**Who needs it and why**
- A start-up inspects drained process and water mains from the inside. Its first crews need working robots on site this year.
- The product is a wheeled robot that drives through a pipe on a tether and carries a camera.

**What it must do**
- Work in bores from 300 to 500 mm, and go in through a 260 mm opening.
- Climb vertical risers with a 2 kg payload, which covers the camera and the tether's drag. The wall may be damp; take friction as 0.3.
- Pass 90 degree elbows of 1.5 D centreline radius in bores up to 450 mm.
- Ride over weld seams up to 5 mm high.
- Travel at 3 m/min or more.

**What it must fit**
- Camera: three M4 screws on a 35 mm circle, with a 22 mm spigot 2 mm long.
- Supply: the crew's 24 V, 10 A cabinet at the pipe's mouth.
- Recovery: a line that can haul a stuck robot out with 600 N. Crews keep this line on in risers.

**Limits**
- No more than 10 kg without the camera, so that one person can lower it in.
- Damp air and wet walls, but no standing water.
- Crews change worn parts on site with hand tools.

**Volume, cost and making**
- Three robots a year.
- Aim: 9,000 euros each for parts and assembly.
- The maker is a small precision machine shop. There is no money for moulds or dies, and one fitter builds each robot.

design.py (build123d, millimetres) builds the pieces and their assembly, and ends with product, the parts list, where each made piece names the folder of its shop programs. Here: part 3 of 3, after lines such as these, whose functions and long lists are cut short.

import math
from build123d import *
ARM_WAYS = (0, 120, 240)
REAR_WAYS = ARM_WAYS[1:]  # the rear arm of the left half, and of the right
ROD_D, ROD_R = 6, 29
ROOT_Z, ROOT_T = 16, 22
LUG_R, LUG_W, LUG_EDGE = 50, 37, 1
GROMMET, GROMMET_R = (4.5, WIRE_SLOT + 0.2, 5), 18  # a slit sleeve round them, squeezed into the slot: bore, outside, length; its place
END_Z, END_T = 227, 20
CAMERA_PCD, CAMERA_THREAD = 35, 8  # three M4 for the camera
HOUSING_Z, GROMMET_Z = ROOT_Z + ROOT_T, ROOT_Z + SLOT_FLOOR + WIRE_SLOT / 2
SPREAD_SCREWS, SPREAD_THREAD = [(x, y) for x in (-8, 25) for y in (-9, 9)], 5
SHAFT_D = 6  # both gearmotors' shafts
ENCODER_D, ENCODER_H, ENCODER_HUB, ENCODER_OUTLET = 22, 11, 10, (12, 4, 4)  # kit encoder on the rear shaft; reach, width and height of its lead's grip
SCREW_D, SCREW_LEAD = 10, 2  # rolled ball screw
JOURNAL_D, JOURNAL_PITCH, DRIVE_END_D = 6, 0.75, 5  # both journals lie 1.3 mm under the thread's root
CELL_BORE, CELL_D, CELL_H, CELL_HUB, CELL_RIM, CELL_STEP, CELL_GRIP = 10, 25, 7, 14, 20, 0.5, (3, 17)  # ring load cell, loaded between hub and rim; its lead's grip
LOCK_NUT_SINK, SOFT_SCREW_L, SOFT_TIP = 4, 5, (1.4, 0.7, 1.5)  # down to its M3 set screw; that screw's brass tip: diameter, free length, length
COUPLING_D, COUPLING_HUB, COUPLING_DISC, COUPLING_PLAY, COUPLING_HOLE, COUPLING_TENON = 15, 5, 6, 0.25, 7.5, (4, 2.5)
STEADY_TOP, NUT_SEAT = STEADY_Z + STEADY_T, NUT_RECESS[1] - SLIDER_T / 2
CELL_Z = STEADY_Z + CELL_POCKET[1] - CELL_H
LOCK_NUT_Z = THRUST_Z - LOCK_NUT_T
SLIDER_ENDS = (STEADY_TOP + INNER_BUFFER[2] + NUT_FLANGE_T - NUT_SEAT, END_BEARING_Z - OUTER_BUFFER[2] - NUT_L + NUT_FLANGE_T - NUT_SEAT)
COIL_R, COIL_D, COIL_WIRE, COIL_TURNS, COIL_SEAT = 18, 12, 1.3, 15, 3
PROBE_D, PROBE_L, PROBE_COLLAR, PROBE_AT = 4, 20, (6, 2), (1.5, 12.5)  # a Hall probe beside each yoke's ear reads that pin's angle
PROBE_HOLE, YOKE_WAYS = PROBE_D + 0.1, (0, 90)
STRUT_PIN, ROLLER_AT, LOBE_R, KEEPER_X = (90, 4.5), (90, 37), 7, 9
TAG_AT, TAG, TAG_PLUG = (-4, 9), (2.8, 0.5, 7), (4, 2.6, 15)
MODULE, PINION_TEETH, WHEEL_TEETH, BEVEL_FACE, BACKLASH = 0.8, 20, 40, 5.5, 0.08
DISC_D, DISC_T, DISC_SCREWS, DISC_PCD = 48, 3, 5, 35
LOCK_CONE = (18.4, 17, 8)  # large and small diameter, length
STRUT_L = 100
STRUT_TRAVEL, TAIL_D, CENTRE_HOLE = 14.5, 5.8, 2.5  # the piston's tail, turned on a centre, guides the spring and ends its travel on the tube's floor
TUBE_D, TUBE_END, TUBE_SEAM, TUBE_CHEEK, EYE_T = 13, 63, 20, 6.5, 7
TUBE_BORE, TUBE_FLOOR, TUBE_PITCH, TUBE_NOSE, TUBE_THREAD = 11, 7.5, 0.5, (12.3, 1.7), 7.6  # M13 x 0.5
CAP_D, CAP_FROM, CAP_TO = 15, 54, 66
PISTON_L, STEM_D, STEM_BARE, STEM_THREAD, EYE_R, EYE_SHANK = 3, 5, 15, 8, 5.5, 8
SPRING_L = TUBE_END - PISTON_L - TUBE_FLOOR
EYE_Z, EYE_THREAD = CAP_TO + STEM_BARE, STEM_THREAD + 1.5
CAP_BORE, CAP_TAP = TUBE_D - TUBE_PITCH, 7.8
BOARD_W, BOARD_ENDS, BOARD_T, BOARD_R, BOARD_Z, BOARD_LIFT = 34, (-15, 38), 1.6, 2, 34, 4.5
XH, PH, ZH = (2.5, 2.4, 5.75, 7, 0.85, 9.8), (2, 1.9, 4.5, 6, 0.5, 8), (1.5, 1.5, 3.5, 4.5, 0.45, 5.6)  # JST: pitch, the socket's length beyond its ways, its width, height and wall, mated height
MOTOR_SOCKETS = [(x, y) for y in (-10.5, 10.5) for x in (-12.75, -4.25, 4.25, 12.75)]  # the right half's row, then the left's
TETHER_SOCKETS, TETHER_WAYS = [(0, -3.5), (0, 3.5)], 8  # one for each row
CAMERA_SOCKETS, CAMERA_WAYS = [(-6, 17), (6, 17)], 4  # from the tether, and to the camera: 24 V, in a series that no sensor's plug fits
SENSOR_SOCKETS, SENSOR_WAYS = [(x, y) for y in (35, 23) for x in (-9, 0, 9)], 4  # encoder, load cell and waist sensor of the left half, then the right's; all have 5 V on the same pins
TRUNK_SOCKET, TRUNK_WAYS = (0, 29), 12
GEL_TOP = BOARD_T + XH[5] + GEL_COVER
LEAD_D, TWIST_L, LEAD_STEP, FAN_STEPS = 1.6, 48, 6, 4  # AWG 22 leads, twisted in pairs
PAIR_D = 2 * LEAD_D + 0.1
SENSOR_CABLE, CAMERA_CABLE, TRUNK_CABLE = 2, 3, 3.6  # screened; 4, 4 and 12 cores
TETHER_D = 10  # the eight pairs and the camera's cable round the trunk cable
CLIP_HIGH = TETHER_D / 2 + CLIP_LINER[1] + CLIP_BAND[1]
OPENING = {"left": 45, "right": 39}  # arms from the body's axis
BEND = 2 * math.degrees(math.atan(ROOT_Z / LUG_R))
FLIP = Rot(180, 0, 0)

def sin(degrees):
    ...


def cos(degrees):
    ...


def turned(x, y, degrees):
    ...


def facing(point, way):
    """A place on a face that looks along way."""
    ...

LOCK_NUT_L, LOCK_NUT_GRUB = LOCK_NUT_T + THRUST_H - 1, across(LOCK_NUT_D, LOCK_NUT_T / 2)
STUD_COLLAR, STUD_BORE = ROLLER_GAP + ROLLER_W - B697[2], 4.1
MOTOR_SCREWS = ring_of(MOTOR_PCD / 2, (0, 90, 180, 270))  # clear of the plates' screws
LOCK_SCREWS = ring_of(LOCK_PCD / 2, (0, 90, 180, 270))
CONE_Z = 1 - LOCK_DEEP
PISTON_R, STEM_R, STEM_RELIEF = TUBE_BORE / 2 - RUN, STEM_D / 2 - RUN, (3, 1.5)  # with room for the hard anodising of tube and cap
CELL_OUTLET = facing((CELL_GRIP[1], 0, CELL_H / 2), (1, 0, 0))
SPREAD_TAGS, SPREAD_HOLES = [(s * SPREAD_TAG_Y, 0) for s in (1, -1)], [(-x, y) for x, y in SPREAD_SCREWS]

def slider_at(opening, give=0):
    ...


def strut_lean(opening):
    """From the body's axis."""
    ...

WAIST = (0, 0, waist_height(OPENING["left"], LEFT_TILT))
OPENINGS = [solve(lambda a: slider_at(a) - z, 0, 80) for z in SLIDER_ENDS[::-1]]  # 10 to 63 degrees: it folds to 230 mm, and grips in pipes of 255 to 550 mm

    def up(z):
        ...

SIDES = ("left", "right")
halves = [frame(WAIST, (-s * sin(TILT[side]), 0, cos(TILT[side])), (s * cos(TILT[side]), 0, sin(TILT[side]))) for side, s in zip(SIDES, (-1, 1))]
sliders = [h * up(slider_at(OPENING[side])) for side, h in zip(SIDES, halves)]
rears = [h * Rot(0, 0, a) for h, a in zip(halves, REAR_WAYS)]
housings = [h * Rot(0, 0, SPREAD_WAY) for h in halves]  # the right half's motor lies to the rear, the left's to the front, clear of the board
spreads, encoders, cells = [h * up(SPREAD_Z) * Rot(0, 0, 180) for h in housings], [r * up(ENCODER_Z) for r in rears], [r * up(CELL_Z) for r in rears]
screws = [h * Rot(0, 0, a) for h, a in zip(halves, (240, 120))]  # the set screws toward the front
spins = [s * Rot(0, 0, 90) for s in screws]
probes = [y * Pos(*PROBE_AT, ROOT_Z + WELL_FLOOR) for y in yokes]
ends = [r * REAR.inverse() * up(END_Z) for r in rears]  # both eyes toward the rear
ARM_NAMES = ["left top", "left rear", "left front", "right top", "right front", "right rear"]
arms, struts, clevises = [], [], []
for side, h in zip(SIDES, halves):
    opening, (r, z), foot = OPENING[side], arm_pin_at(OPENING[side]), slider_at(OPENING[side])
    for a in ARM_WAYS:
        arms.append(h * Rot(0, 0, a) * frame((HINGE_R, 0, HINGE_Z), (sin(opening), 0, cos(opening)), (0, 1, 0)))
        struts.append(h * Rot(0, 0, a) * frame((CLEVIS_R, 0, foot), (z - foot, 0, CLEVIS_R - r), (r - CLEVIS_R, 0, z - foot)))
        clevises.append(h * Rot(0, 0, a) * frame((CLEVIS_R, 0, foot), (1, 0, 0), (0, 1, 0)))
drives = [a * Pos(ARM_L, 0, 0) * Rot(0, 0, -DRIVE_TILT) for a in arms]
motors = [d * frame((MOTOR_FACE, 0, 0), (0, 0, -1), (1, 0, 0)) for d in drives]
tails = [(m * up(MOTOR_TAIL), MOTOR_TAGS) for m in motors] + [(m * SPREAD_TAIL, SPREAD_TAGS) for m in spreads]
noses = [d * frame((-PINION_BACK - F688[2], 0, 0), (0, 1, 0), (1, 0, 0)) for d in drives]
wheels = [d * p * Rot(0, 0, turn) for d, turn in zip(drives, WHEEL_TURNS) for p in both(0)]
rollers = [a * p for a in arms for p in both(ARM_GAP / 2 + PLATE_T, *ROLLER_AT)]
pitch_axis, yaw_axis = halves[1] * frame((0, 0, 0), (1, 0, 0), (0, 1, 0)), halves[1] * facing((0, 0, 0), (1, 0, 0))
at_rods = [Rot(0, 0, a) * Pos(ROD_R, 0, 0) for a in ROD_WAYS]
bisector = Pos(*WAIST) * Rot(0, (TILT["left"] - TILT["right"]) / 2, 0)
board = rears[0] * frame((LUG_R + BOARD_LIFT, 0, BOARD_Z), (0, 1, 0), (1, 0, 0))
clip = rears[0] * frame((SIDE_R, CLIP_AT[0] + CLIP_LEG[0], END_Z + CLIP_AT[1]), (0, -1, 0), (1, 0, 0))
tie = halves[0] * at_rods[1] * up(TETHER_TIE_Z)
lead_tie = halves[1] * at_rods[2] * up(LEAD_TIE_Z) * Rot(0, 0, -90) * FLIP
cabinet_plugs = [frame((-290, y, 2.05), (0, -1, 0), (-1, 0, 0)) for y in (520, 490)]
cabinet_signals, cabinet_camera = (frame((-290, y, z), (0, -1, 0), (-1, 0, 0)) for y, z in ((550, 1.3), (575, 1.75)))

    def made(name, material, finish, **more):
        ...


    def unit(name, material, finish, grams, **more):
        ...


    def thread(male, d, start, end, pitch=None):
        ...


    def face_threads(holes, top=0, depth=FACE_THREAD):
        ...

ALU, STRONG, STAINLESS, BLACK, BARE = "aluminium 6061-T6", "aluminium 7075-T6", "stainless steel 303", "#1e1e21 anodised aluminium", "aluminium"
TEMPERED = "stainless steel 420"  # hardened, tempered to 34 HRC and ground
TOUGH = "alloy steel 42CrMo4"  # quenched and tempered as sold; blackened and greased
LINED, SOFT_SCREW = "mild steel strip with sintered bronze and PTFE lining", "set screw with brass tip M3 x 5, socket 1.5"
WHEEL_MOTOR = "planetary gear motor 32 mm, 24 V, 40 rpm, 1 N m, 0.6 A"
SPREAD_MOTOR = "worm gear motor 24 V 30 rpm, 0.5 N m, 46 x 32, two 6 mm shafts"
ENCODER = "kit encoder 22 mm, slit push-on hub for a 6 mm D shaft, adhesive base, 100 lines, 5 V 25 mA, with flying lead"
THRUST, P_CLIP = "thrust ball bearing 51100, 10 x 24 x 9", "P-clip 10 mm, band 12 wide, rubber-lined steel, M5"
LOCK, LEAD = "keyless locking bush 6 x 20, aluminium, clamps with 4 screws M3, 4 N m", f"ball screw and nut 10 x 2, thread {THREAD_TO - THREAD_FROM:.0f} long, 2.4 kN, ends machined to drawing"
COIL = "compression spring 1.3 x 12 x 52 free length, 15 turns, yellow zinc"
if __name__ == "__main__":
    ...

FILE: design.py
    pieces = {
        **made("Root plate", ALU, BLACK), **made("Motor housing", ALU, BLACK), **made("End plate", ALU, "#38383b anodised aluminium"), **made("Slider", ALU, "#b3202f anodised aluminium"),
        **made("Motor flange", ALU, BARE), **made("Steady plate", ALU, BARE), **made("Bush sleeve", STRONG, BARE),
        **made("Lock nut", STAINLESS, "stainless steel", threads=[thread(False, JOURNAL_D, (0, 0, 0), (0, 0, LOCK_NUT_L), JOURNAL_PITCH)]),
        **made("Guide rod", "hardened shaft steel", "chrome"),  # ground and chromed as sold
        **made("Inner buffer", "rubber", "black rubber"), **made("Outer buffer", "rubber", "black rubber"),
        **made("Waist yoke", TOUGH, "blackened steel"), **made("Yaw yoke", TOUGH, "blackened steel"), **made("Waist cross", "phosphor bronze", "bronze"),
        **made("Pitch pin", TEMPERED, "stainless steel"), **made("Yaw pin", TEMPERED, "stainless steel"),
        **made("Arm plate", STRONG, "#1b62a8 anodised aluminium"), **made("Hinge pin", STRONG, BARE), **made("Arm pin", TEMPERED, "stainless steel"),
        **made("Slider pin", TEMPERED, "stainless steel"), **made("Pin sleeve", "acetal (POM)", "black plastic"),
        **made("Guard roller", "acetal (POM)", "#cfcdc4 plastic"), **made("Roller stud", STRONG, BARE),
        **made("Motor block", ALU, BLACK), **made("Gear case", ALU, BLACK), **made("Input shaft", STAINLESS, "stainless steel"), **made("Axle", TEMPERED, "stainless steel"),
        **made("Tyre", "TPU", "#cfc596 rubber"), **made("Wheel hub", ALU, BARE), **made("Wheel disc", ALU, BARE),
        **made("Strut tube", ALU, BLACK, threads=[thread(True, TUBE_D, (0, 0, TUBE_END - TUBE_NOSE[1]), (0, 0, TUBE_END - TUBE_NOSE[1] - TUBE_THREAD), TUBE_PITCH)]),
        **made("Strut cap", ALU, BLACK, threads=[thread(False, TUBE_D, (0, 0, CAP_FROM), (0, 0, CAP_FROM + CAP_TAP), TUBE_PITCH)]),
        **made("Strut piston", STAINLESS, "stainless steel", threads=[thread(True, 4, (0, 0, EYE_Z + STEM_THREAD), (0, 0, EYE_Z + STEM_RELIEF[1]))]),
        **made("Strut eye", ALU, BARE, threads=[thread(False, 4, (STRUT_L - EYE_Z, 0, 0), (STRUT_L - EYE_Z - EYE_THREAD, 0, 0))]),
        **made("Strut bush", "phosphor bronze", "bronze"), **made("Strut spring", "spring steel", "steel"), **made("Junction board", "FR4", "green plastic"), **made("Board tray", "PA12", "black plastic"),
        "Wheel gearhead": unit(WHEEL_MOTOR, "steel and aluminium", "#26262a paint", 125, threads=face_threads(MOTOR_SCREWS)),
        "Wheel motor flange": unit(WHEEL_MOTOR, "aluminium", BARE, 12),
        "Wheel motor": unit(WHEEL_MOTOR, "steel", "#26262a paint", 175),
        "Wheel motor shaft": unit(WHEEL_MOTOR, "steel C45", "steel", 5),
        "Spread gearhead": unit(SPREAD_MOTOR, "zinc alloy", "#26262a paint", 95, threads=face_threads(SPREAD_HOLES, depth=SPREAD_THREAD)),
        "Spread motor": unit(SPREAD_MOTOR, "steel", "#26262a paint", 52),
        "Spread motor tags": unit(SPREAD_MOTOR, "brass", "brass", 0.22),
        "Spread motor shaft": unit(SPREAD_MOTOR, "steel", "steel", 11.6),
        "Spread encoder": unit(ENCODER, "PC", "black plastic", 4),
        "Spread encoder hub": unit(ENCODER, "acetal (POM)", "black plastic", 0.5),
        "Load cell": unit("through-hole compression load cell 25 x 10 x 7, 2 kN, 350 ohm bridge, 5 V, with flying lead", "stainless steel", "stainless steel", 17),
        "Lead screw": unit(LEAD, "bearing steel", "grey steel", 80, threads=[thread(True, JOURNAL_D, (0, 0, LOCK_NUT_Z), (0, 0, CELL_Z + 2), JOURNAL_PITCH)]),
        "Lead nut": unit(LEAD, "bearing steel", "grey steel", 49),
        **{f"Coupling {side} hub": unit(f"Oldham coupling hub 15 mm, bore {d}, 1.6 N m", "aluminium", BARE, 2.2, threads=[thread(False, 3, (COUPLING_D / 2, 0, COUPLING_HUB / 2), (d / 2, 0, COUPLING_HUB / 2))])
           for side, d in (("motor", SHAFT_D), ("screw", DRIVE_END_D))},
        "Coupling disc": unit("Oldham coupling disc 15 mm with through hole, 1.6 N m", "acetal (POM)", "black plastic", 0.9),
        "Steady bush": unit("flanged composite bush 6 x 8 x 4, flange 12", LINED, "tin-plated steel", 1.13),
        "Thrust shim": unit("shim ring 6 x 12 x 1, steel, DIN 988", "steel strip, cold rolled", "steel", 0.67),
        "Lock nut set screw": unit(SOFT_SCREW, "steel, 45H", "blackened steel", 0.15, threads=[thread(True, 3, (0, 0, SOFT_TIP[1]), (0, 0, SOFT_SCREW_L))]),
        "Set screw tip": unit(SOFT_SCREW, "brass", "brass", 0.02),
        "Bevel pinion": unit("bevel gear, module 0.8, 20 teeth, hardened, bore 6 with pin hole", "steel C45", "steel", 9),
        "Bevel wheel": unit("bevel gear, module 0.8, 40 teeth, hardened, bore 8 with pin hole", "steel C45", "steel", 23),
        "Pinion pin": unit("slotted spring pin ISO 8752 2 x 10, heavy duty, 2.82 kN", "spring steel", "oiled spring steel", 0.15, flexible=True),
        "Bevel pin": unit("slotted spring pin ISO 8752 2.5 x 16, heavy duty, 4.38 kN", "spring steel", "oiled spring steel", 0.37, flexible=True),
        "Thrust bearing outer": unit(THRUST, "bearing steel 100Cr6", "ground steel", 7.4),
        "Thrust bearing balls": unit(THRUST, "bearing steel 100Cr6 balls in a pressed steel cage", "bright steel", 5),
        "Thrust bearing inner": unit(THRUST, "bearing steel 100Cr6", "ground steel", 7.6),
        "Lock sleeve": unit(LOCK, "aluminium", BARE, 4.3),
        "Lock cone": unit(LOCK, "aluminium", BARE, 4.1, threads=face_threads(LOCK_SCREWS, CONE_Z + LOCK_CONE[2], LOCK_CONE[2])),
        "Upper waist spring": unit(COIL + ", squeezed", "spring steel", "#d2c697 zinc steel", 5.2),
        "Lower waist spring": unit(COIL, "spring steel", "#d2c697 zinc steel", 5.2),
        "Linear bush": unit("wrapped composite bush 6 x 8 x 6", LINED, "tin-plated steel", 0.99),
        "Axle circlip": unit("shaft circlip DIN 471 8 x 0.8, groove 7.6 x 0.9", "spring steel", "blackened spring steel", 0.2),
        "Post": unit("aluminium round spacer M3 x 15, plain, outside 6", "aluminium", BARE, 0.8),
        "Potting gel": unit("re-enterable silicone potting gel, two-part, 20 ml", "silicone", "#30343a rubber", 20),
        "Grommet": unit("rubber cable grommet, slit sleeve, bore 4.5, for an 8 hole", "rubber", "black rubber", 0.25, flexible=True),
        "Tag plug": unit("insulated flat receptacle 2.8 x 0.5, crimp terminal, 6 A", "brass", "#d9d6c8 plastic", 0.3),
        "Motor socket": unit("JST XH board socket, 2 ways, 3 A", "PA6", "white plastic", 0.2),
        "Motor plug": unit("JST XH plug, 2 ways, 3 A", "PA6", "white plastic", 0.2),
        "Tether socket": unit("JST XH board socket, 8 ways, 3 A", "PA6", "white plastic", 0.7),
        "Cable tie": unit("cable tie 3.6 x 100", "PA6", "black plastic", 0.4, flexible=True),
        "Lead tie": unit("cable tie 3.6 x 100, cut short", "PA6", "black plastic", 0.2, flexible=True),
        "Tether clip": unit(P_CLIP, "zinc steel", "zinc steel", 5.4),
        "Tether clip liner": unit(P_CLIP, "rubber", "black rubber", 1.1, flexible=True),
        "Waist sensor": unit("linear Hall probe, potted in a 4 mm barrel, 5 V 10 mA, ratiometric output, with flying lead", "brass", "black paint", 1.3),
        "Waist magnet": unit("neodymium disc magnet 3 x 1.5, magnetised across", "neodymium", "nickel", 0.08),
        "Camera socket": unit("JST PH board socket, 4 ways, 2 A", "PA6", "white plastic", 0.2),

        "Camera plug": unit("JST PH plug, 4 ways, 2 A", "PA6", "white plastic", 0.2),
        "Cabinet camera plug": unit("JST PH plug, 4 ways, 2 A", "PA6", "white plastic", 0.2),
        "Sensor socket": unit("JST ZH board socket, 4 ways, 1 A", "PA6", "white plastic", 0.1),
        "Sensor plug": unit("JST ZH plug, 4 ways, 1 A", "PA6", "white plastic", 0.1),
        "Trunk socket": unit("JST ZH board socket, 12 ways, 1 A", "PA6", "white plastic", 0.3),
        "Trunk plug": unit("JST ZH plug, 12 ways, 1 A", "PA6", "white plastic", 0.2),
        "Cabinet signal plug": unit("JST ZH plug, 12 ways, 1 A", "PA6", "white plastic", 0.2),
        "Cabinet plug": unit("JST XH plug, 8 ways, 3 A", "PA6", "white plastic", 0.7),
        "Tether plug": unit("JST XH plug, 8 ways, 3 A", "PA6", "white plastic", 0.7),
        **{f"{use} bearing {ring}": {"bought": f"BEARING {size}"} for use, size in [("Hinge", 695), ("End", 686), ("Roller", 697)] for ring in ("inner", "outer")},
        **{f"{use} bearing {ring}": unit("flanged ball bearing F688ZZ 8 x 16 x 5", "bearing steel", "steel", grams) for use in ("Axle", "Input") for ring, grams in (("inner", 1.3), ("outer", 2.9))},
        "Housing dowel": {"bought": "ISO2338 3x8"},
        # every screw and the struts' threads go in with medium thread locker
        "Gearhead screw": {"bought": "ISO4762 M3x6", "finish": "blackened steel"},
        **{name: {"bought": size, "finish": "stainless steel"} for name, size in {
            "Yoke screw": "ISO10642 M5x12", "Cross set screw": "ISO4026 M3x8", "Housing screw": "ISO4762 M4x25",
            "Coupling set screw": "ISO4026 M3x5", "Post screw": "ISO4762 M3x35", "Root rod screw": "ISO4762 M3x16", "End rod screw": "ISO4762 M3x12", "Nut screw": "ISO7380 M4x12",
            "Hinge set screw": "ISO4026 M3x5", "Hinge washer": "ISO7089 M3", "Hinge screw": "ISO7380 M3x5", "Keeper screw": "ISO7380 M3x4",
            "Plate screw": "ISO4762 M4x10", "Roller washer": "ISO7089 M4", "Roller screw": "ISO4762 M4x16", "Arm pin screw": "ISO7380 M4x6", "Slider pin screw": "ISO7380 M4x6",
            "Motor screw": "ISO4762 M3x8", "Input set screw": "ISO4026 M4x5", "Case screw": "ISO7380 M3x6",
            "Disc screw": "ISO4762 M4x8", "Lock screw": "ISO4762 M3x10", "Board screw": "ISO4762 M3x12", "Clip washer": "ISO7089 M5", "Clip screw": "ISO7380 M5x10"}.items()},
    }

    # ============================================================ bodies and joints

    def of(i, piece, each=1):
        """The copies of a piece that belong to half, arm or wheel i."""
        return [f"{piece}-{i * each + k + 1}" for k in range(each)]

    def all_of(i, counts):
        return [name for piece, each in counts.items() for name in of(i, piece, each)]

    def point(place, x=0, y=0, z=0):
        return list((place * Pos(x, y, z)).position)

    def way(place, x=0, y=0, z=1):
        return list((place * Pos(x, y, z)).position - place.position)

    def joint(name, kind, on, moves, place, **more):
        return {"name": name, "type": kind, "on": on, "moves": moves, "at": point(place), "axis": way(place), **more}

    YOKES = ("Waist yoke-1", "Yaw yoke-1")
    spread_plugs = [of(len(motors) + i, "Tag plug", 2) for i in range(len(SIDES))]
    bodies, joints, joins, loops, couples, stops, springs, motor_drives = {}, [], [], [], [], [], [], []
    for i, side in enumerate(SIDES):
        bodies[f"{side} body"] = all_of(i, {
            "Root plate": 1, "Grommet": 1, "Yoke screw": 1, "Waist sensor": 1, "Motor housing": 1, "Housing dowel": 2, "Housing screw": 3, "Spread gearhead": 1, "Spread motor": 1, "Spread motor tags": 1, "Gearhead screw": 4,
            "Spread encoder": 1, "Motor flange": 1, "Post": 3, "Steady plate": 1, "Steady bush": 1, "Post screw": 3, "Inner buffer": 1, "Load cell": 1, "Thrust bearing outer": 1, "Thrust bearing balls": 1,
            "Guide rod": 3, "Root rod screw": 3, "Outer buffer": 1, "End plate": 1, "End rod screw": 3, "End bearing outer": 1, "Hinge pin": 3, "Hinge set screw": 3, "Hinge bearing inner": 6,
            "Hinge washer": 6, "Hinge screw": 6}) + [YOKES[i]] + spread_plugs[i]
        bodies[f"{side} screw"] = all_of(i, {
            "Spread motor shaft": 1, "Spread encoder hub": 1, "Coupling motor hub": 1, "Coupling disc": 1, "Coupling screw hub": 1, "Coupling set screw": 2, "Lead screw": 1, "Thrust shim": 1,
            "Thrust bearing inner": 1, "Lock nut": 1, "Lock nut set screw": 1, "Set screw tip": 1, "End bearing inner": 1})
        bodies[f"{side} slider"] = all_of(i, {"Slider": 1, "Lead nut": 1, "Nut screw": 4, "Bush sleeve": 3, "Linear bush": 6, "Slider pin": 3, "Slider pin screw": 6})
    bodies["right body"] += ["Lead tie-1"]
    bodies["cross"] = ["Waist cross-1", "Pitch pin-1", "Yaw pin-1", "Cross set screw-1", "Waist magnet-1", "Waist magnet-2"]
    lug_reach = [(LUG_R - LUG_EDGE) * a + (LUG_W / 2 - LUG_EDGE) * b + LUG_EDGE for a, b in ((cos(60), sin(60)), (sin(60), cos(60)))]
    BACK_BEND, SWING = (2 * math.degrees(math.atan(ROOT_Z / reach)) for reach in lug_reach)  # where the lower lugs meet
    joints += [joint("waist pitch", "hinge", "left body", "cross", facing(WAIST, (0, -1, 0)), range=[-BEND - BACK_BEND, 0], lifted=True),
               joint("waist yaw", "hinge", "cross", "right body", yaw_axis, range=[-SWING, SWING], after={"waist pitch": -BEND}, lifted=True)]
    stops += [{"joint": name, "at": at, "between": ["Root plate-1", "Root plate-2"]} for name, at in [("waist pitch", 0), ("waist pitch", -BEND - BACK_BEND), ("waist yaw", -SWING), ("waist yaw", SWING)]]
    # With the arms open past 45 degrees, the rims of facing wheel motors meet before the lugs: at 28, 21 and 14 degrees of bend for 50, 55 and 60 of opening.
    # The saddles pass that load, 10 N on the table, to the arms' pins. Elbows of 1.5 D can be run up to a bore of 510 mm, and of 2.5 D up to 550.
    for name, a in zip(["Upper waist spring-1", "Lower waist spring-1", "Lower waist spring-2"], ARM_WAYS):
        seats = [point(h, COIL_R * cos(a), s * COIL_R * sin(a), ROOT_Z + COIL_SEAT) for h, s in zip(halves, (1, -1))]
        springs.append({"copy": name, "from": ["left body", seats[0]], "to": ["right body", seats[1]]})

    struts_out = {f"{name} spring": 0 for name in ARM_NAMES}  # each piston lies against its cap
    spreading = {"after": {"waist pitch": -BEND, **struts_out}, "lifted": True}  # with the waist straight
    for i, side in enumerate(SIDES):
        travel = [z - slider_at(OPENING[side]) for z in SLIDER_ENDS]
        joints += [joint(f"{side} slider", "slide", f"{side} body", f"{side} slider", sliders[i], range=travel, **spreading),
                   joint(f"{side} screw", "hinge", f"{side} body", f"{side} screw", halves[i] * up(STEADY_TOP))]
        couples.append({"follows": f"{side} screw", "drive": f"{side} slider", "ratio": -360 / SCREW_LEAD, "between": of(i, "Lead screw") + of(i, "Lead nut"), "unit": True})
        stops += [{"joint": f"{side} slider", "at": travel[0], "between": of(i, "Lead nut") + of(i, "Inner buffer")},
                  {"joint": f"{side} slider", "at": travel[1], "between": of(i, "Lead nut") + of(i, "Outer buffer")}]
        # 0.5 N m on a 2 mm lead at 90 % gives 1400 N, less 100 N in the guides; the driver allows no more. Under full load it runs a fifth slower.
        # Without power the worm holds 0.5 N m, and 1300 N turn the screw back with 0.37.
        motor_drives.append({"joint": f"{side} slider", "by": of(i, "Spread gearhead") + of(i, "Spread motor shaft"), "rated": 1300, "peak": 1300, "speed": 1})
        joins += [of(i, a) + of(i, b) + [how] for a, b, how in [
            ("Inner buffer", "Steady plate", "glue"), ("Outer buffer", "End plate", "glue"), ("Grommet", "Root plate", "press"), ("End bearing inner", "Lead screw", "press"), ("Steady bush", "Steady plate", "press"),
            ("Spread encoder", "Spread gearhead", "glue"), ("Spread encoder hub", "Spread motor shaft", "press"), ("Waist sensor", "Root plate", "glue")]]
        joins += [[sleeve, *of(i, "Slider"), "press"] for sleeve in of(i, "Bush sleeve", 3)] + [[plug, *of(i, "Spread motor tags"), "press"] for plug in spread_plugs[i]]
        joins += [[bush, of(i, "Bush sleeve", 3)[k // 2], "press"] for k, bush in enumerate(of(i, "Linear bush", 6))]

    for i, name in enumerate(ARM_NAMES):
        side = SIDES[i // 3]
        bodies[f"{name} arm"] = all_of(i, {
            "Arm plate": 2, "Hinge bearing outer": 2, "Keeper screw": 2, "Plate screw": 8, "Roller stud": 2, "Roller bearing inner": 2, "Roller washer": 2, "Roller screw": 2, "Arm pin": 1, "Pin sleeve": 2,
            "Arm pin screw": 2, "Motor block": 1, "Wheel gearhead": 1, "Wheel motor flange": 1, "Wheel motor": 1, "Tag plug": 2, "Motor screw": 4, "Input bearing outer": 1, "Gear case": 1, "Case screw": 2,
            "Axle bearing outer": 2})
        bodies[f"{name} strut"] = all_of(i, {"Strut tube": 1, "Strut cap": 1, "Strut spring": 1}) + of(2 * i, "Strut bush")
        bodies[f"{name} piston"] = all_of(i, {"Strut piston": 1, "Strut eye": 1}) + of(2 * i + 1, "Strut bush")
        bodies[f"{name} pinion"] = all_of(i, {"Wheel motor shaft": 1, "Input shaft": 1, "Input set screw": 2, "Input bearing inner": 1, "Bevel pinion": 1, "Pinion pin": 1})
        bodies[f"{name} wheels"] = all_of(i, {"Axle": 1, "Bevel wheel": 1, "Bevel pin": 1, "Axle bearing inner": 2, "Axle circlip": 2, "Wheel hub": 2, "Tyre": 2, "Wheel disc": 2,
                                              "Disc screw": 2 * DISC_SCREWS, "Lock sleeve": 2, "Lock cone": 2, "Lock screw": 8})
        joints += [joint(f"{name} arm", "hinge", f"{side} body", f"{name} arm", arms[i], range=[a - OPENING[side] for a in OPENINGS], **spreading),
                   joint(f"{name} strut", "hinge", f"{side} slider", f"{name} strut", clevises[i], range=[strut_lean(OPENING[side]) - strut_lean(a) for a in OPENINGS[::-1]], **spreading),
                   joint(f"{name} spring", "slide", f"{name} strut", f"{name} piston", struts[i] * up(TUBE_END), range=[-STRUT_TRAVEL, 0]),
                   joint(f"{name} wheels", "hinge", f"{name} arm", f"{name} wheels", drives[i]),
                   joint(f"{name} pinion", "hinge", f"{name} arm", f"{name} pinion", noses[i])]
        loops.append({"between": [f"{name} piston", f"{name} arm"], "at": point(arms[i], *STRUT_PIN), "axis": way(arms[i])})
        couples.append({"follows": f"{name} pinion", "drive": f"{name} wheels", "ratio": WHEEL_TEETH / PINION_TEETH, "between": of(i, "Bevel pinion") + of(i, "Bevel wheel")})
        stops += [{"joint": f"{name} spring", "at": 0, "between": of(i, "Strut piston") + of(i, "Strut cap")}, {"joint": f"{name} spring", "at": -STRUT_TRAVEL, "between": of(i, "Strut piston") + of(i, "Strut tube")}]
        springs.append({"copy": of(i, "Strut spring")[0], "from": [f"{name} strut", point(struts[i], z=TUBE_FLOOR)], "to": [f"{name} piston", point(struts[i], z=TUBE_FLOOR + SPRING_L)]})
        # 1 N m at 40 rpm through 2 : 1: 20 rpm, 70 mm/s and 54 N at the tread
        motor_drives.append({"joint": f"{name} wheels", "by": of(i, "Wheel gearhead") + of(i, "Wheel motor shaft"), "rated": 1.8, "peak": 2.7, "speed": 120})
        joins += [of(i, "Input bearing outer") + of(i, "Motor block") + ["press"], of(2 * i, "Strut bush") + of(i, "Strut tube") + ["press"], of(2 * i + 1, "Strut bush") + of(i, "Strut eye") + ["press"]]
        joins += [of(i, pin) + of(i, piece) + ["press"] for pin, pair in [("Pinion pin", ("Bevel pinion", "Input shaft")), ("Bevel pin", ("Bevel wheel", "Axle"))] for piece in pair]
        for k, w in enumerate((2 * i, 2 * i + 1)):
            bodies[f"{name} roller {k + 1}"] = of(w, "Guard roller") + of(w, "Roller bearing outer")
            joints.append(joint(f"{name} roller {k + 1}", "hinge", f"{name} arm", f"{name} roller {k + 1}", rollers[w] * up(STUD_COLLAR)))
            # the tyre is stretched over the knurl and squeezed by the disc; the keyless bush clamps hub and axle by its cone: "press"
            joins += [of(w, a) + of(w, b) + [how] for a, b, how in [("Guard roller", "Roller bearing outer", "press"), ("Hinge bearing outer", "Arm plate", "press"), ("Tyre", "Wheel hub", "press"), ("Lock sleeve", "Wheel hub", "press")]]
            joins += [of(w, a) + of(i, b) + [how] for a, b, how in [("Lock cone", "Axle", "press"), ("Axle bearing outer", "Gear case", "press"), ("Axle circlip", "Axle", "snap"), ("Tag plug", "Wheel motor", "press")]]
    joins += [["Cable tie-1", "Guide rod-2", "tie"], ["Lead tie-1", "Guide rod-6", "tie"]]
    joins += [["Waist magnet-1", "Pitch pin-1", "glue"], ["Waist magnet-2", "Yaw pin-1", "glue"]]
    # the JST plugs are held by their friction locks and the tag plugs by their rolled lips: "press"
    plugs = of(0, "Motor plug", len(MOTOR_SOCKETS)) + of(0, "Tether plug", len(TETHER_SOCKETS)) + of(0, "Sensor plug", len(SENSOR_SOCKETS)) + ["Trunk plug-1", "Camera plug-1"]
    sockets = [plug.replace("plug", "socket") for plug in plugs] + ["Camera socket-2"]
    joins += [[name, "Junction board-1", "solder"] for name in sockets] + [[plug, name, "press"] for plug, name in zip(plugs, sockets)]

    # ============================================================ order of assembly

    def put(copies, place=None, direction=(0, 0, 1), travel=40):
        return {"put": copies, "from": way(place, *direction), "travel": travel} if place else {"put": copies}

    def group(name, steps):
        return {"group": name, "steps": steps}

    def bearing(i, use):
        return of(i, f"{use} bearing outer") + of(i, f"{use} bearing inner")

    DOWN = (0, 0, -1)

    def wheel_steps(w):
        at = wheels[w]
        return [group(f"wheel {w + 1}", [put(of(w, "Wheel hub")), put(of(w, "Tyre"), at), put(of(w, "Wheel disc"), at), put(of(w, "Disc screw", DISC_SCREWS), at)]),
                put([f"@wheel {w + 1}"], at), put(of(w, "Lock sleeve") + of(w, "Lock cone"), at), put(of(w, "Lock screw", 4), at)]

    def drive_steps(i):
        name, m, d = ARM_NAMES[i], motors[i], drives[i]
        motor = [put(all_of(i, {"Wheel gearhead": 1, "Wheel motor flange": 1, "Wheel motor": 1, "Wheel motor shaft": 1})), put(of(i, "Input shaft"), m, travel=20), put(of(i, "Input set screw", 2), m, (1, 0, 0), 20),
                 put(of(i, "Tag plug", 2), m, DOWN, 15)]
        gearing = [put(of(i, "Gear case")), put(of(i, "Bevel wheel"), d, (-1, 0, 0), 60), put(of(i, "Axle"), d, DOWN, 80), put(of(i, "Bevel pin"), d, (-1, 0, 0), 50)]
        for w in (2 * i, 2 * i + 1):
            gearing += [put(bearing(w, "Axle"), wheels[w]), put(of(w, "Axle circlip"), wheels[w])]
        return [put(of(i, "Motor block")), group(f"{name} motor", motor), put([f"@{name} motor"], m, DOWN, 60), put(of(i, "Motor screw", 4), m, travel=60), put(bearing(i, "Input"), m),
                put(of(i, "Bevel pinion"), m), put(of(i, "Pinion pin"), m, (1, 0, 0), 30), group(f"{name} gearing", gearing), put([f"@{name} gearing"], m, travel=40),
                *[put(of(w, "Case screw"), wheels[w]) for w in (2 * i, 2 * i + 1)], *wheel_steps(2 * i), *wheel_steps(2 * i + 1)]

    def plate_steps(w):
        at = rollers[w]
        steps = [put(of(w, "Arm plate")), put(bearing(w, "Hinge"), at, travel=15), put(of(w, "Keeper screw"), at, travel=15), put(of(w, "Roller stud"), at, travel=15),
                 group(f"roller {w + 1}", [put(of(w, "Guard roller")), put(bearing(w, "Roller"), at, travel=15)]), put([f"@roller {w + 1}"], at, travel=20),
                 put(of(w, "Roller washer"), at, travel=15), put(of(w, "Roller screw"), at, travel=25)]
        return [group(f"plate {w + 1}", steps), put([f"@plate {w + 1}"], at), put(of(w, "Hinge washer"), at), put(of(w, "Hinge screw"), at)]

    def arm_steps(i):
        name, a, s = ARM_NAMES[i], arms[i], struts[i]
        near, far = 2 * i, 2 * i + 1
        strut = [put(of(i, "Strut tube")), put(of(near, "Strut bush"), a, travel=15), put(of(i, "Strut spring"), s, travel=60), put(of(i, "Strut piston"), s, travel=60), put(of(i, "Strut cap"), s),
                 group(f"{name} eye", [put(of(i, "Strut eye")), put(of(far, "Strut bush"), a, travel=15)]), put([f"@{name} eye"], s, travel=20)]
        return [group(f"{name} strut", strut), put([f"@{name} strut"], clevises[i], (1, 0, 0), 30), put(of(i, "Slider pin"), a), put(of(near, "Slider pin screw"), a), put(of(far, "Slider pin screw"), a, DOWN),
                *plate_steps(far), group(f"{name} drive", drive_steps(i)), put([f"@{name} drive"], drives[i], (0, 1, 0), 60), put(of(far, "Plate screw", 4), a, DOWN),
                put(of(far, "Pin sleeve"), a, (-0.6, -0.8, 0), 40), put(of(i, "Arm pin"), a, travel=60), put(of(near, "Pin sleeve"), a), *plate_steps(near), put(of(near, "Plate screw", 4), a),
                put(of(near, "Arm pin screw"), a), put(of(far, "Arm pin screw"), a, DOWN)]

    def carriage_steps(i):
        """The slider on its screw, and the screw's fixed bearing; the lock nut is run up on a feeler gauge."""
        side, h = SIDES[i], halves[i]
        steps = [put(of(i, "Slider"))]
        for k in range(3 * i, 3 * i + 3):
            steps += [group(f"sleeve {k + 1}", [put(of(k, "Bush sleeve")), put(of(2 * k, "Linear bush"), h), put(of(2 * k + 1, "Linear bush"), h, DOWN)]), put([f"@sleeve {k + 1}"], h)]
        return steps + [put(of(i, "Lead screw") + of(i, "Lead nut"), h, DOWN, 110), put(of(i, "Nut screw", 4), h, DOWN), put(of(i, "Thrust shim"), h, DOWN),
                        group(f"{side} steady", [put(of(i, "Steady plate")), put(of(i, "Steady bush"), h), put(of(i, "Inner buffer"), h)]), put([f"@{side} steady"], h, DOWN),
                        put(of(i, "Load cell"), h, DOWN), put(bearing(i, "Thrust") + of(i, "Thrust bearing balls"), h, DOWN), put(of(i, "Lock nut"), h, DOWN),
                        put(of(i, "Lock nut set screw") + of(i, "Set screw tip"), screws[i], (1, 0, 0)), put(of(i, "Coupling screw hub"), h, DOWN), put(of(2 * i + 1, "Coupling set screw"), screws[i], (1, 0, 0))]

    def half_steps(i):
        side, h = SIDES[i], halves[i]
        motor = [put(all_of(i, {"Spread gearhead": 1, "Spread motor": 1, "Spread motor tags": 1, "Spread motor shaft": 1})), put(of(i, "Spread encoder") + of(i, "Spread encoder hub"), h, DOWN),
                 put(of(i, "Coupling motor hub"), h), put(of(2 * i, "Coupling set screw"), spins[i], (1, 0, 0)), put(spread_plugs[i], housings[i], (1, 0, 0), 15)]
        # no lead passes through a hole: those of encoder and waist sensor are laid in the slit grommet as the housing goes on
        drive = [put(of(i, "Motor housing")), group(f"{side} spread motor", motor), put([f"@{side} spread motor"], h, DOWN, 70), put(of(i, "Gearhead screw", 4), h), put(of(i, "Coupling disc"), h),
                 put(of(i, "Motor flange"), h), put(of(i, "Post", 3), h), group(f"{side} carriage", carriage_steps(i)), put([f"@{side} carriage"], h),
                 *[{"put": [name], "path": [way(h, 0, 0, 36), way(h * rod, 50, 0, 0)]} for name, rod in zip(of(i, "Post screw", 3), at_rods)]]
        steps = [put(of(i, "Root plate")), put(of(i, "Housing dowel", 2), h), put([YOKES[i]], h, DOWN), put(of(i, "Yoke screw"), h), put(of(i, "Waist sensor"), h)]
        if side == "left":
            steps += [put(["Board tray-1"], board), group("board", [put(["Junction board-1"]), put(sockets, board)]), put(["@board"], board), put(of(0, "Board screw", 2), board)]
        steps += [put(of(k, "Hinge pin"), arms[k], travel=60) for k in range(3 * i, 3 * i + 3)]
        steps += [put(of(i, "Hinge set screw", 3), h), group(f"{side} drive", drive), put(of(i, "Grommet"), h), put([f"@{side} drive"], h), put(of(i, "Housing screw", 3), h, DOWN),
                  put(of(i, "Guide rod", 3), h, travel=220), put(of(i, "Root rod screw", 3), h, DOWN),
                  put(bearing(i, "End"), h), group(f"{side} end", [put(of(i, "End plate")), put(of(i, "Outer buffer"), h, DOWN)]), put([f"@{side} end"], h), put(of(i, "End rod screw", 3), h)]
        return steps + [step for k in range(3 * i, 3 * i + 3) for step in arm_steps(k)]

    # the waist goes together by hand, with nothing pressed; its springs are squeezed and slipped into their seats from the side afterwards
    waist = [put(["Waist cross-1"], halves[1]), put(["Pitch pin-1"], pitch_axis, travel=60), group("right half", half_steps(1)), put(["@right half"], halves[1], travel=120),
             put(["Yaw pin-1"], yaw_axis, DOWN, 60), put(["Cross set screw-1"], pitch_axis, travel=60),
             put(["Waist magnet-1"], pitch_axis, DOWN), put(["Waist magnet-2"], yaw_axis, DOWN), put(["Upper waist spring-1"], bisector, (0, -1, 0), 60),
             put(["Lower waist spring-1"], bisector, (0, 1, -1), 60), put(["Lower waist spring-2"], bisector, (0, -1, -1), 60)]
    plugging = {"put": plugs, "path": [way(board, 0, 0, 15), way(board, 0, -50, 0), way(board, 0, 0, 80)]}  # through the gap at the waist
    order = [*half_steps(0), *waist, plugging, {"put": ["Potting gel-1"], "in_place": "poured"}, put(["Tether clip-1", "Tether clip liner-1"], clip), put(["Clip washer-1"], clip), put(["Clip screw-1"], clip),
             {"put": ["Cable tie-1", "Lead tie-1"], "in_place": "tied"}, put(of(0, "Cabinet plug", len(TETHER_SOCKETS)) + ["Cabinet signal plug-1", "Cabinet camera plug-1"], Pos())]

    # ============================================================ cables
    # Supply: 24 V 10 A and 5 V 0.5 A, from a fused bench cabinet that also holds the controller, the eight H-bridge drivers and the stop button.
    # The button drops the relay that feeds the drivers and shorts the wheel motors; the worms keep the arms pressed.
    # The tether is eight twisted pairs of AWG 22, four to a half, a trunk cable of 12 cores and the camera's cable, from the cabinet's four plugs to the junction board:
    #   pair 1 of each plug, the spreading motor: 0.22 A, and limited to that by its driver, which is trimmed until the load cell reads 1300 N
    #   pairs 2, 3 and 4, the top, rear and front wheel motors: 0.6 A each, limited to 0.9 A
    #   trunk 1 to 4: A and B of both encoders, to counters; 5, 6: 5 V for all sensors, 0.1 A; 7 to 10: both load cells, to bridge amplifiers; 11, 12: pitch and yaw, to analogue inputs
    #   camera's cable: 24 V 0.5 A, fused and off unless a camera is fitted, and a video pair. The camera's own lead is tied along the right half to the free PH socket.
    # From the board one twisted pair runs to each motor, and a screened cable to each encoder, load cell and waist sensor.
    # The gel keeps drips and sludge off the board. The motors' tags are open, so the pipe is drained: its wall may be damp, but no water stands in it.
    # Grip: each slider is homed on its outer buffer at 0.06 A. It then runs in until its load cell reads the force that belongs to the encoder's place, and is trimmed to that curve on the way.
    # Lifting the body in a level pipe takes a fifth of the curve's force there, so it isn't taken for the wall. A wheel pair needs 58 N to lift 10.6 kg in a damp riser (6 x 58 x 0.3 = 104 N):
    #   pipe, mm                          255    300    350    400    500    550
    #   slider from the waist, mm         200    197    191    179    143    120
    #   slider, N                         830    620    470    420    330    210
    #   give, of 14.5 mm                 12.5    8.8    6.3      6      6      4
    #   wheel pair, N                      65     65     65     76    100     90
    #   bore may step up by, mm            34     13      7     11     14      9      before that falls to 58 N, with the slider standing
    # In a riser each pair gets at least 80 N: 770 N at the slider in a 300 mm pipe, 580 in 350, 440 in 400.
    # The 2 mm left in the smallest pipe are 8 mm at the tyres. Lying level there, the sliders go on to 950 N, which lifts the body off its guard rollers;
    # the lower struts are then on their stops, and the top one gives at a seam.
    # Waist: the two Hall probes give pitch and yaw without drift; they are scaled at the lugs' stops. The controller holds both by the differences of each half's three wheel speeds.
    # The wheel motors have neither brakes nor encoders: the distance run is read off the tether. In a riser the robot works on a safety line from the left end plate's eye, by which it is also hauled out.
    # The tether's pull ends in the clip beside that eye, inside the ring of wheels; from there it runs under the slider to the board.

    def twisted_pair(start, route, end):
        """A red and a black lead. start, end: (body, place whose z leads out, two terminals); route: (body, point) between them."""
        tips = [[Vector(point(place, *p)) for p in terminals] for _, place, terminals in (start, end)]
        out, back = Vector(way(start[1])), -Vector(way(end[1]))
        stations = [(start[0], (tips[0][0] + tips[0][1]) / 2), *[(body, Vector(p)) for body, p in route], (end[0], (tips[1][0] + tips[1][1]) / 2)]
        middle = Edge.make_spline([p for _, p in stations], tangents=[out, back], scale=False)
        steps = round(middle.length / LEAD_STEP)
        first, last = (tips[0][0] - tips[0][1]) / 2, (tips[1][0] - tips[1][1]) / 2
        line, aside = [], first.normalized()
        for k in range(steps + 1):
            along = middle % (k / steps)
            aside = (aside - along * aside.dot(along)).normalized()
            line.append((middle @ (k / steps), aside, along.cross(aside)))
        twist = 360 * int(middle.length / TWIST_L) + math.degrees(math.atan2(last.dot(line[-1][2]), last.dot(line[-1][1])))
        leads = []
        for side, colour in ((1, "#b3202a rubber"), (-1, "black rubber")):
            points = []
            for k, (centre, u, v) in enumerate(line):
                spread = max(LEAD_D / 2, *[gap.length * (1 - n / FAN_STEPS) for gap, n in ((first, k), (last, steps - k))])
                turn = twist * min(max((k - FAN_STEPS / 2) / (steps - FAN_STEPS), 0), 1)
                points.append(centre + (u * cos(turn) + v * sin(turn)) * side * spread)
            ways = [out, *[(b - a).normalized() for a, b in zip(points, points[2:])], back]
            owners = [min(stations, key=lambda s: (s[1] - p).length)[0] for p in points]
            leads.append({"d": LEAD_D, "finish": colour, "through": [[body, list(p), list(w)] for body, p, w in zip(owners, points, ways)]})
        return leads

    def sheathed(d, start, route, end):
        """A cable of several cores. start, end: (body, place whose z leads out); route: (body, point) between them."""
        bodies_on, points = zip((start[0], start[1].position), *[(body, Vector(p)) for body, p in route], (end[0], end[1].position))
        ways = [Vector(way(start[1])), *[(b - a).normalized() for a, b in zip(points, points[2:])], -Vector(way(end[1]))]
        return {"d": d, "finish": "black rubber", "through": [[body, list(p), list(w)] for body, p, w in zip(bodies_on, points, ways)]}

    def plug_end(place, pair=0, ways=2):
        return ("left body", place, [((2 * pair + k - (ways - 1) / 2) * XH[0], 0, XH[5]) for k in (0, 1)])

    def fixed(*points):
        return [("left body", p) for p in points]

    def to_socket(n):
        """The last stretch, over the board to a motor's plug."""
        x, y = MOTOR_SOCKETS[n]
        top, rise = BOARD_T + XH[5], 9 if y < 0 else 12
        return fixed(point(board, x, y - rise - 3, top + rise), point(board, x, y - 0.3 * rise, top + 0.75 * rise)), plug_end(board * Pos(x, y, BOARD_T))

    def out_of_gel(at, series=ZH):
        """A cable's end at its plug, and the point to which it rises straight."""
        return ("left body", board * Pos(*at, BOARD_T + series[5])), fixed(point(board, *at, GEL_TOP + 1))

    beneath = fixed((-50, -42, 20), (-60, -8, 18), (-56, 28, 20), (-34, 60, 30))
    motor_routes = {  # socket, way from the motor; each has slack for the whole range of its arm and of the waist
        "left top": (5, [("left top arm", (3, 3, 166)), *fixed((-1, 16, 150), (-1, 38, 130), (-8, 60, 104))]),
        "right top": (1, [("right top arm", (2, 2, 166)), *fixed((2, 14, 150), (3, 42, 136), (1, 74, 118), (-10, 86, 96))]),
        "left rear": (6, [("left rear arm", p) for p in ((-34, 75, 48), (-24, 74, 58), (-24, 82, 68))] + fixed((-34, 84, 66))),
        "right rear": (2, [("right rear arm", (32, 72, 47)), ("right rear arm", (20, 76, 60)), *fixed((12, 100, 70), (-10, 102, 70))]),
        "left front": (7, [("left front arm", (-34, -74, 41)), ("left front arm", (-23, -70, 29)), ("left front arm", (-32, -60, 21))] + beneath),
        "right front": (3, [("right front arm", (27, -72, 40)), ("right front arm", (4, -70, 36)), *fixed((-22, -68, 26), (-50, -46, 15), (-62, -8, 14), (-54, 30, 16), (-28, 58, 28))]),
        "left": (4, fixed(*[point(housings[0], *p) for p in ((89, -2, 49), (92, -6, 37), (85, -14, 25), (77, -27, 23), (68, -40, 34))], (-66, -6, 23), (-60, 30, 24), (-36, 64, 36))),
        "right": (0, [("right body", point(rears[1], *p)) for p in ((89, 3, 49), (93, 10, 38))] + fixed((14, 88, 82), (-10, 90, 84))),
    }
    cables = []
    for name, (tail, tags) in zip([*ARM_NAMES, *SIDES], tails):
        n, route = motor_routes[name]
        last, plug = to_socket(n)
        cables += twisted_pair((route[0][0], tail * FLIP, [(x, -y, 1 + TAG_PLUG[2]) for x, y in tags]), route + last, plug)

    def in_grommet(y):
        return [(GROMMET_R, y, GROMMET_Z), (GROMMET_R + GROMMET[2], y, GROMMET_Z)]

    def round_the_encoder(i):
        """A waist sensor's lead rises in the well and swings round to the grommet."""
        start = YOKE_WAYS[i] + math.degrees(math.atan2(*PROBE_AT[::-1])) - REAR_WAYS[i]
        return [(*turned(r, 0, share * start), z) for share, r, z in ((0.92, 12.8, 28.5), (0.6, 13.4, 31.3))]

    def over_the_tray(y, x):
        """The left half's: up out of the lug's window and behind the tray to its far end."""
        return in_grommet(y) + [(28, y, 34), (32, y, 42), (38, x / 2, 64), (48, x, 78)]

    def under_the_lug(y):
        """The right half's: down the lug's window and close along the plate's face, where the other half can't reach, to the notch beside the lug."""
        return in_grommet(y) + [(27.6, y, 30), (29.6, y, 24.5), (29.6 - y / 2, 2 + y, 17), (29 - y, 9, 13.5), (28 - y, 19, 13.5), (31 - y, 28, 14), (41, 34 + y, 14)]

    beside = SENSOR_CABLE / 2 + 0.1
    along_the_rod = [tuple((rears[1].inverse() * lead_tie * Pos((ROD_D + SENSOR_CABLE) / 2, 0, z)).position) for z in (-4, 4)]
    sensor_routes = [  # encoder, load cell, waist sensor; x points to the half's rear arm
        [over_the_tray(beside, -9), [(24, 0, CELL_Z + CELL_H / 2), (36, 0, 95), (48, 0, 85)], round_the_encoder(0) + over_the_tray(-beside, 9)],
        [under_the_lug(beside), [(21, 0, CELL_Z + CELL_H / 2), (27, 4, 97), (26, 14, 87), *along_the_rod, (21, 25, 52), (26, 29, 40), (28, 32, 26), (33, 35, 16), (42, 38, 13)],
         round_the_encoder(1) + under_the_lug(-beside)]]
    for i, side in enumerate(SIDES):
        outlets = [rears[i] * facing((ENCODER_OUTLET[0], beside, GROMMET_Z), (1, 0, 0)), cells[i] * CELL_OUTLET, probes[i] * up(PROBE_COLLAR[1])]
        for k, (outlet, route) in enumerate(zip(outlets, sensor_routes[i])):
            x, y = SENSOR_SOCKETS[3 * i + k]
            plug, rise = out_of_gel((x, y))
            if side == "left":
                last = fixed(point(board, x, y + 12.5, 5), point(board, x, y + 12.5, GEL_TOP + 1), point(board, x, y + 6.25, GEL_TOP + 7.25))
            else:  # a slack loop at the waist, then over the motors' leads
                last = fixed((2 * k - 5, 66, 88), (k - 17, 86, 78 + k), point(board, x / 2 - 9, -20, 28), point(board, x, 4, 31), point(board, x, y - 5, 25))
            cables.append(sheathed(SENSOR_CABLE, (f"{side} body", outlet), [(f"{side} body", point(rears[i], *p)) for p in route] + last + rise, plug))

    # the tether's middle, from the board: round the waist side of the rear arm, to the tie, past the slider's travel, through the clip and down between the lower wheels to the table
    round_the_arm = [point(rears[0], *p) for p in ((85, 13, 24), (75, 28, 20), (57, 37, 21), (39, 38, 29), (26, 35, 48))]
    in_the_tie = [point(tie, (ROD_D + TETHER_D) / 2, 0, z) for z in (-4, 4)]
    past_the_slider = [point(rears[0], *p) for p in ((24, 34, 98), (29, 35, 125), (30, 34, 185), (30.5, 25, 218))]
    in_the_clip = [point(clip, 0, y, CLIP_HIGH) for y in (8, 0, -8)]
    to_the_table = [(-256, 13, 131), (-268, 8, 126), (-277, 5, 114), (-282, 7, 97), (-287, 27, 72), (-292, 70, 44), (-298, 125, 20), (-308, 180, 8), (-325, 220, 6)]
    tether = [Vector(p) for p in round_the_arm + in_the_tie + past_the_slider + in_the_clip + to_the_table]

    def in_tether(angle):
        """A pair's way, so far round the trunk cable."""
        points, aside = [], Vector(way(rears[0], 1, 0, 0))
        for before, here, after in zip(tether[:1] + tether, tether, tether[1:] + tether[-1:]):
            along = (after - before).normalized()
            aside = (aside - along * aside.dot(along)).normalized()
            points.append(here + (aside * cos(angle) + along.cross(aside) * sin(angle)) * (TETHER_D / 2 - LEAD_D))
        return points

    slack_loops = [
        [(-388, 235, 2), (-460, 310, 2), (-492, 400, 4), (-455, 432, 6), (-400, 412, 6), (-352, 462, 3)],
        [(-390, 242, 5), (-447, 310, 6), (-456, 385, 10), (-440, 450, 10), (-415, 495, 3), (-365, 510, 2)],
        [(-385, 248, 2), (-423, 295, 2), (-434, 358, 3), (-392, 378, 3), (-362, 425, 10), (-345, 480, 7)],
        [(-364, 248, 9), (-384, 318, 6), (-394, 395, 12), (-392, 470, 6), (-362, 502, 6)],
    ]
    for row, (socket_at, cabinet_plug) in enumerate(zip(TETHER_SOCKETS, cabinet_plugs)):
        for pair, loop in enumerate(slack_loops):
            plug, x = board * Pos(*socket_at, BOARD_T), (2 * pair - 3) * XH[0]
            route = fixed(point(plug, x, -1, 19 + 3 * row), *in_tether(45 * (2 * pair + row)), *[Vector(p) + Vector(0, 0, PAIR_D * row) for p in loop])
            cables += twisted_pair(plug_end(plug, pair, TETHER_WAYS), route, plug_end(cabinet_plug, pair, TETHER_WAYS))
    for d, series, at, middle, end in [(TRUNK_CABLE, ZH, TRUNK_SOCKET, tether, cabinet_signals), (CAMERA_CABLE, PH, CAMERA_SOCKETS[0], in_tether(22.5), cabinet_camera)]:
        plug, rise = out_of_gel(at, series)
        far = end.position.Y
        route = fixed(point(board, at[0] + 1, at[1] - 6, 27), point(board, at[0] + 4, 2, 34), *middle, (-372, far / 2, 2), (-405, far - 150, 2), (-395, far - 30, 2), (-340, far, 2))
        cables.append(sheathed(d, plug, rise + route, ("left body", end * up(series[5]))))

    def all_wheels(turn, top_lag=0):
        return {f"{name} wheels": (turn - top_lag * name.endswith("top")) * (1 if name.startswith("left") else -1) for name in ARM_NAMES}

    def opened_to(left, right, give=0):
        """The sliders and struts, for these angles of the arms."""
        return {**{f"{side} slider": slider_at(angle, give) - slider_at(OPENING[side]) for side, angle in zip(SIDES, (left, right))}, **dict.fromkeys(struts_out, -give)}

    def step(seconds, move):
        return {"move": move, "seconds": seconds}

    wide = OPENING["left"], OPENING["right"]
    product = {
        "name": "Articulated in-pipe inspection robot",
        "yearly": 3,
        "pieces": pieces, "bodies": bodies, "joins": joins, "joints": joints, "stops": stops, "loops": loops, "couples": couples, "springs": springs, "cables": cables, "order": order,
        "drives": motor_drives,
        "tools": [{"on": "End plate-2", "at": point(ends[1], z=END_T), "payload_kg": 2}],  # a camera and the tether's drag
        "show": [
            step(1.5, {"waist pitch": -13, **opened_to(12, 12), **all_wheels(30, 30)}),
            step(1.2, {"waist pitch": 0, **opened_to(*wide), **all_wheels(0)}),
            step(0.5, opened_to(*wide, give=6)),
            step(1.3, {**opened_to(*wide, give=6), **all_wheels(180)}),
            step(1, {"waist pitch": -10, "waist yaw": 18, **opened_to(16, 16, give=10.5), **all_wheels(300, 60)}),
            step(1, {"waist pitch": 0, "waist yaw": 0, **opened_to(*wide), **all_wheels(420, 120)}),
        ],
        "spec": {"grams": 8000, "volts": 24, "mates": [["End plate-2", f"PCD {CAMERA_PCD}"]]},
    }
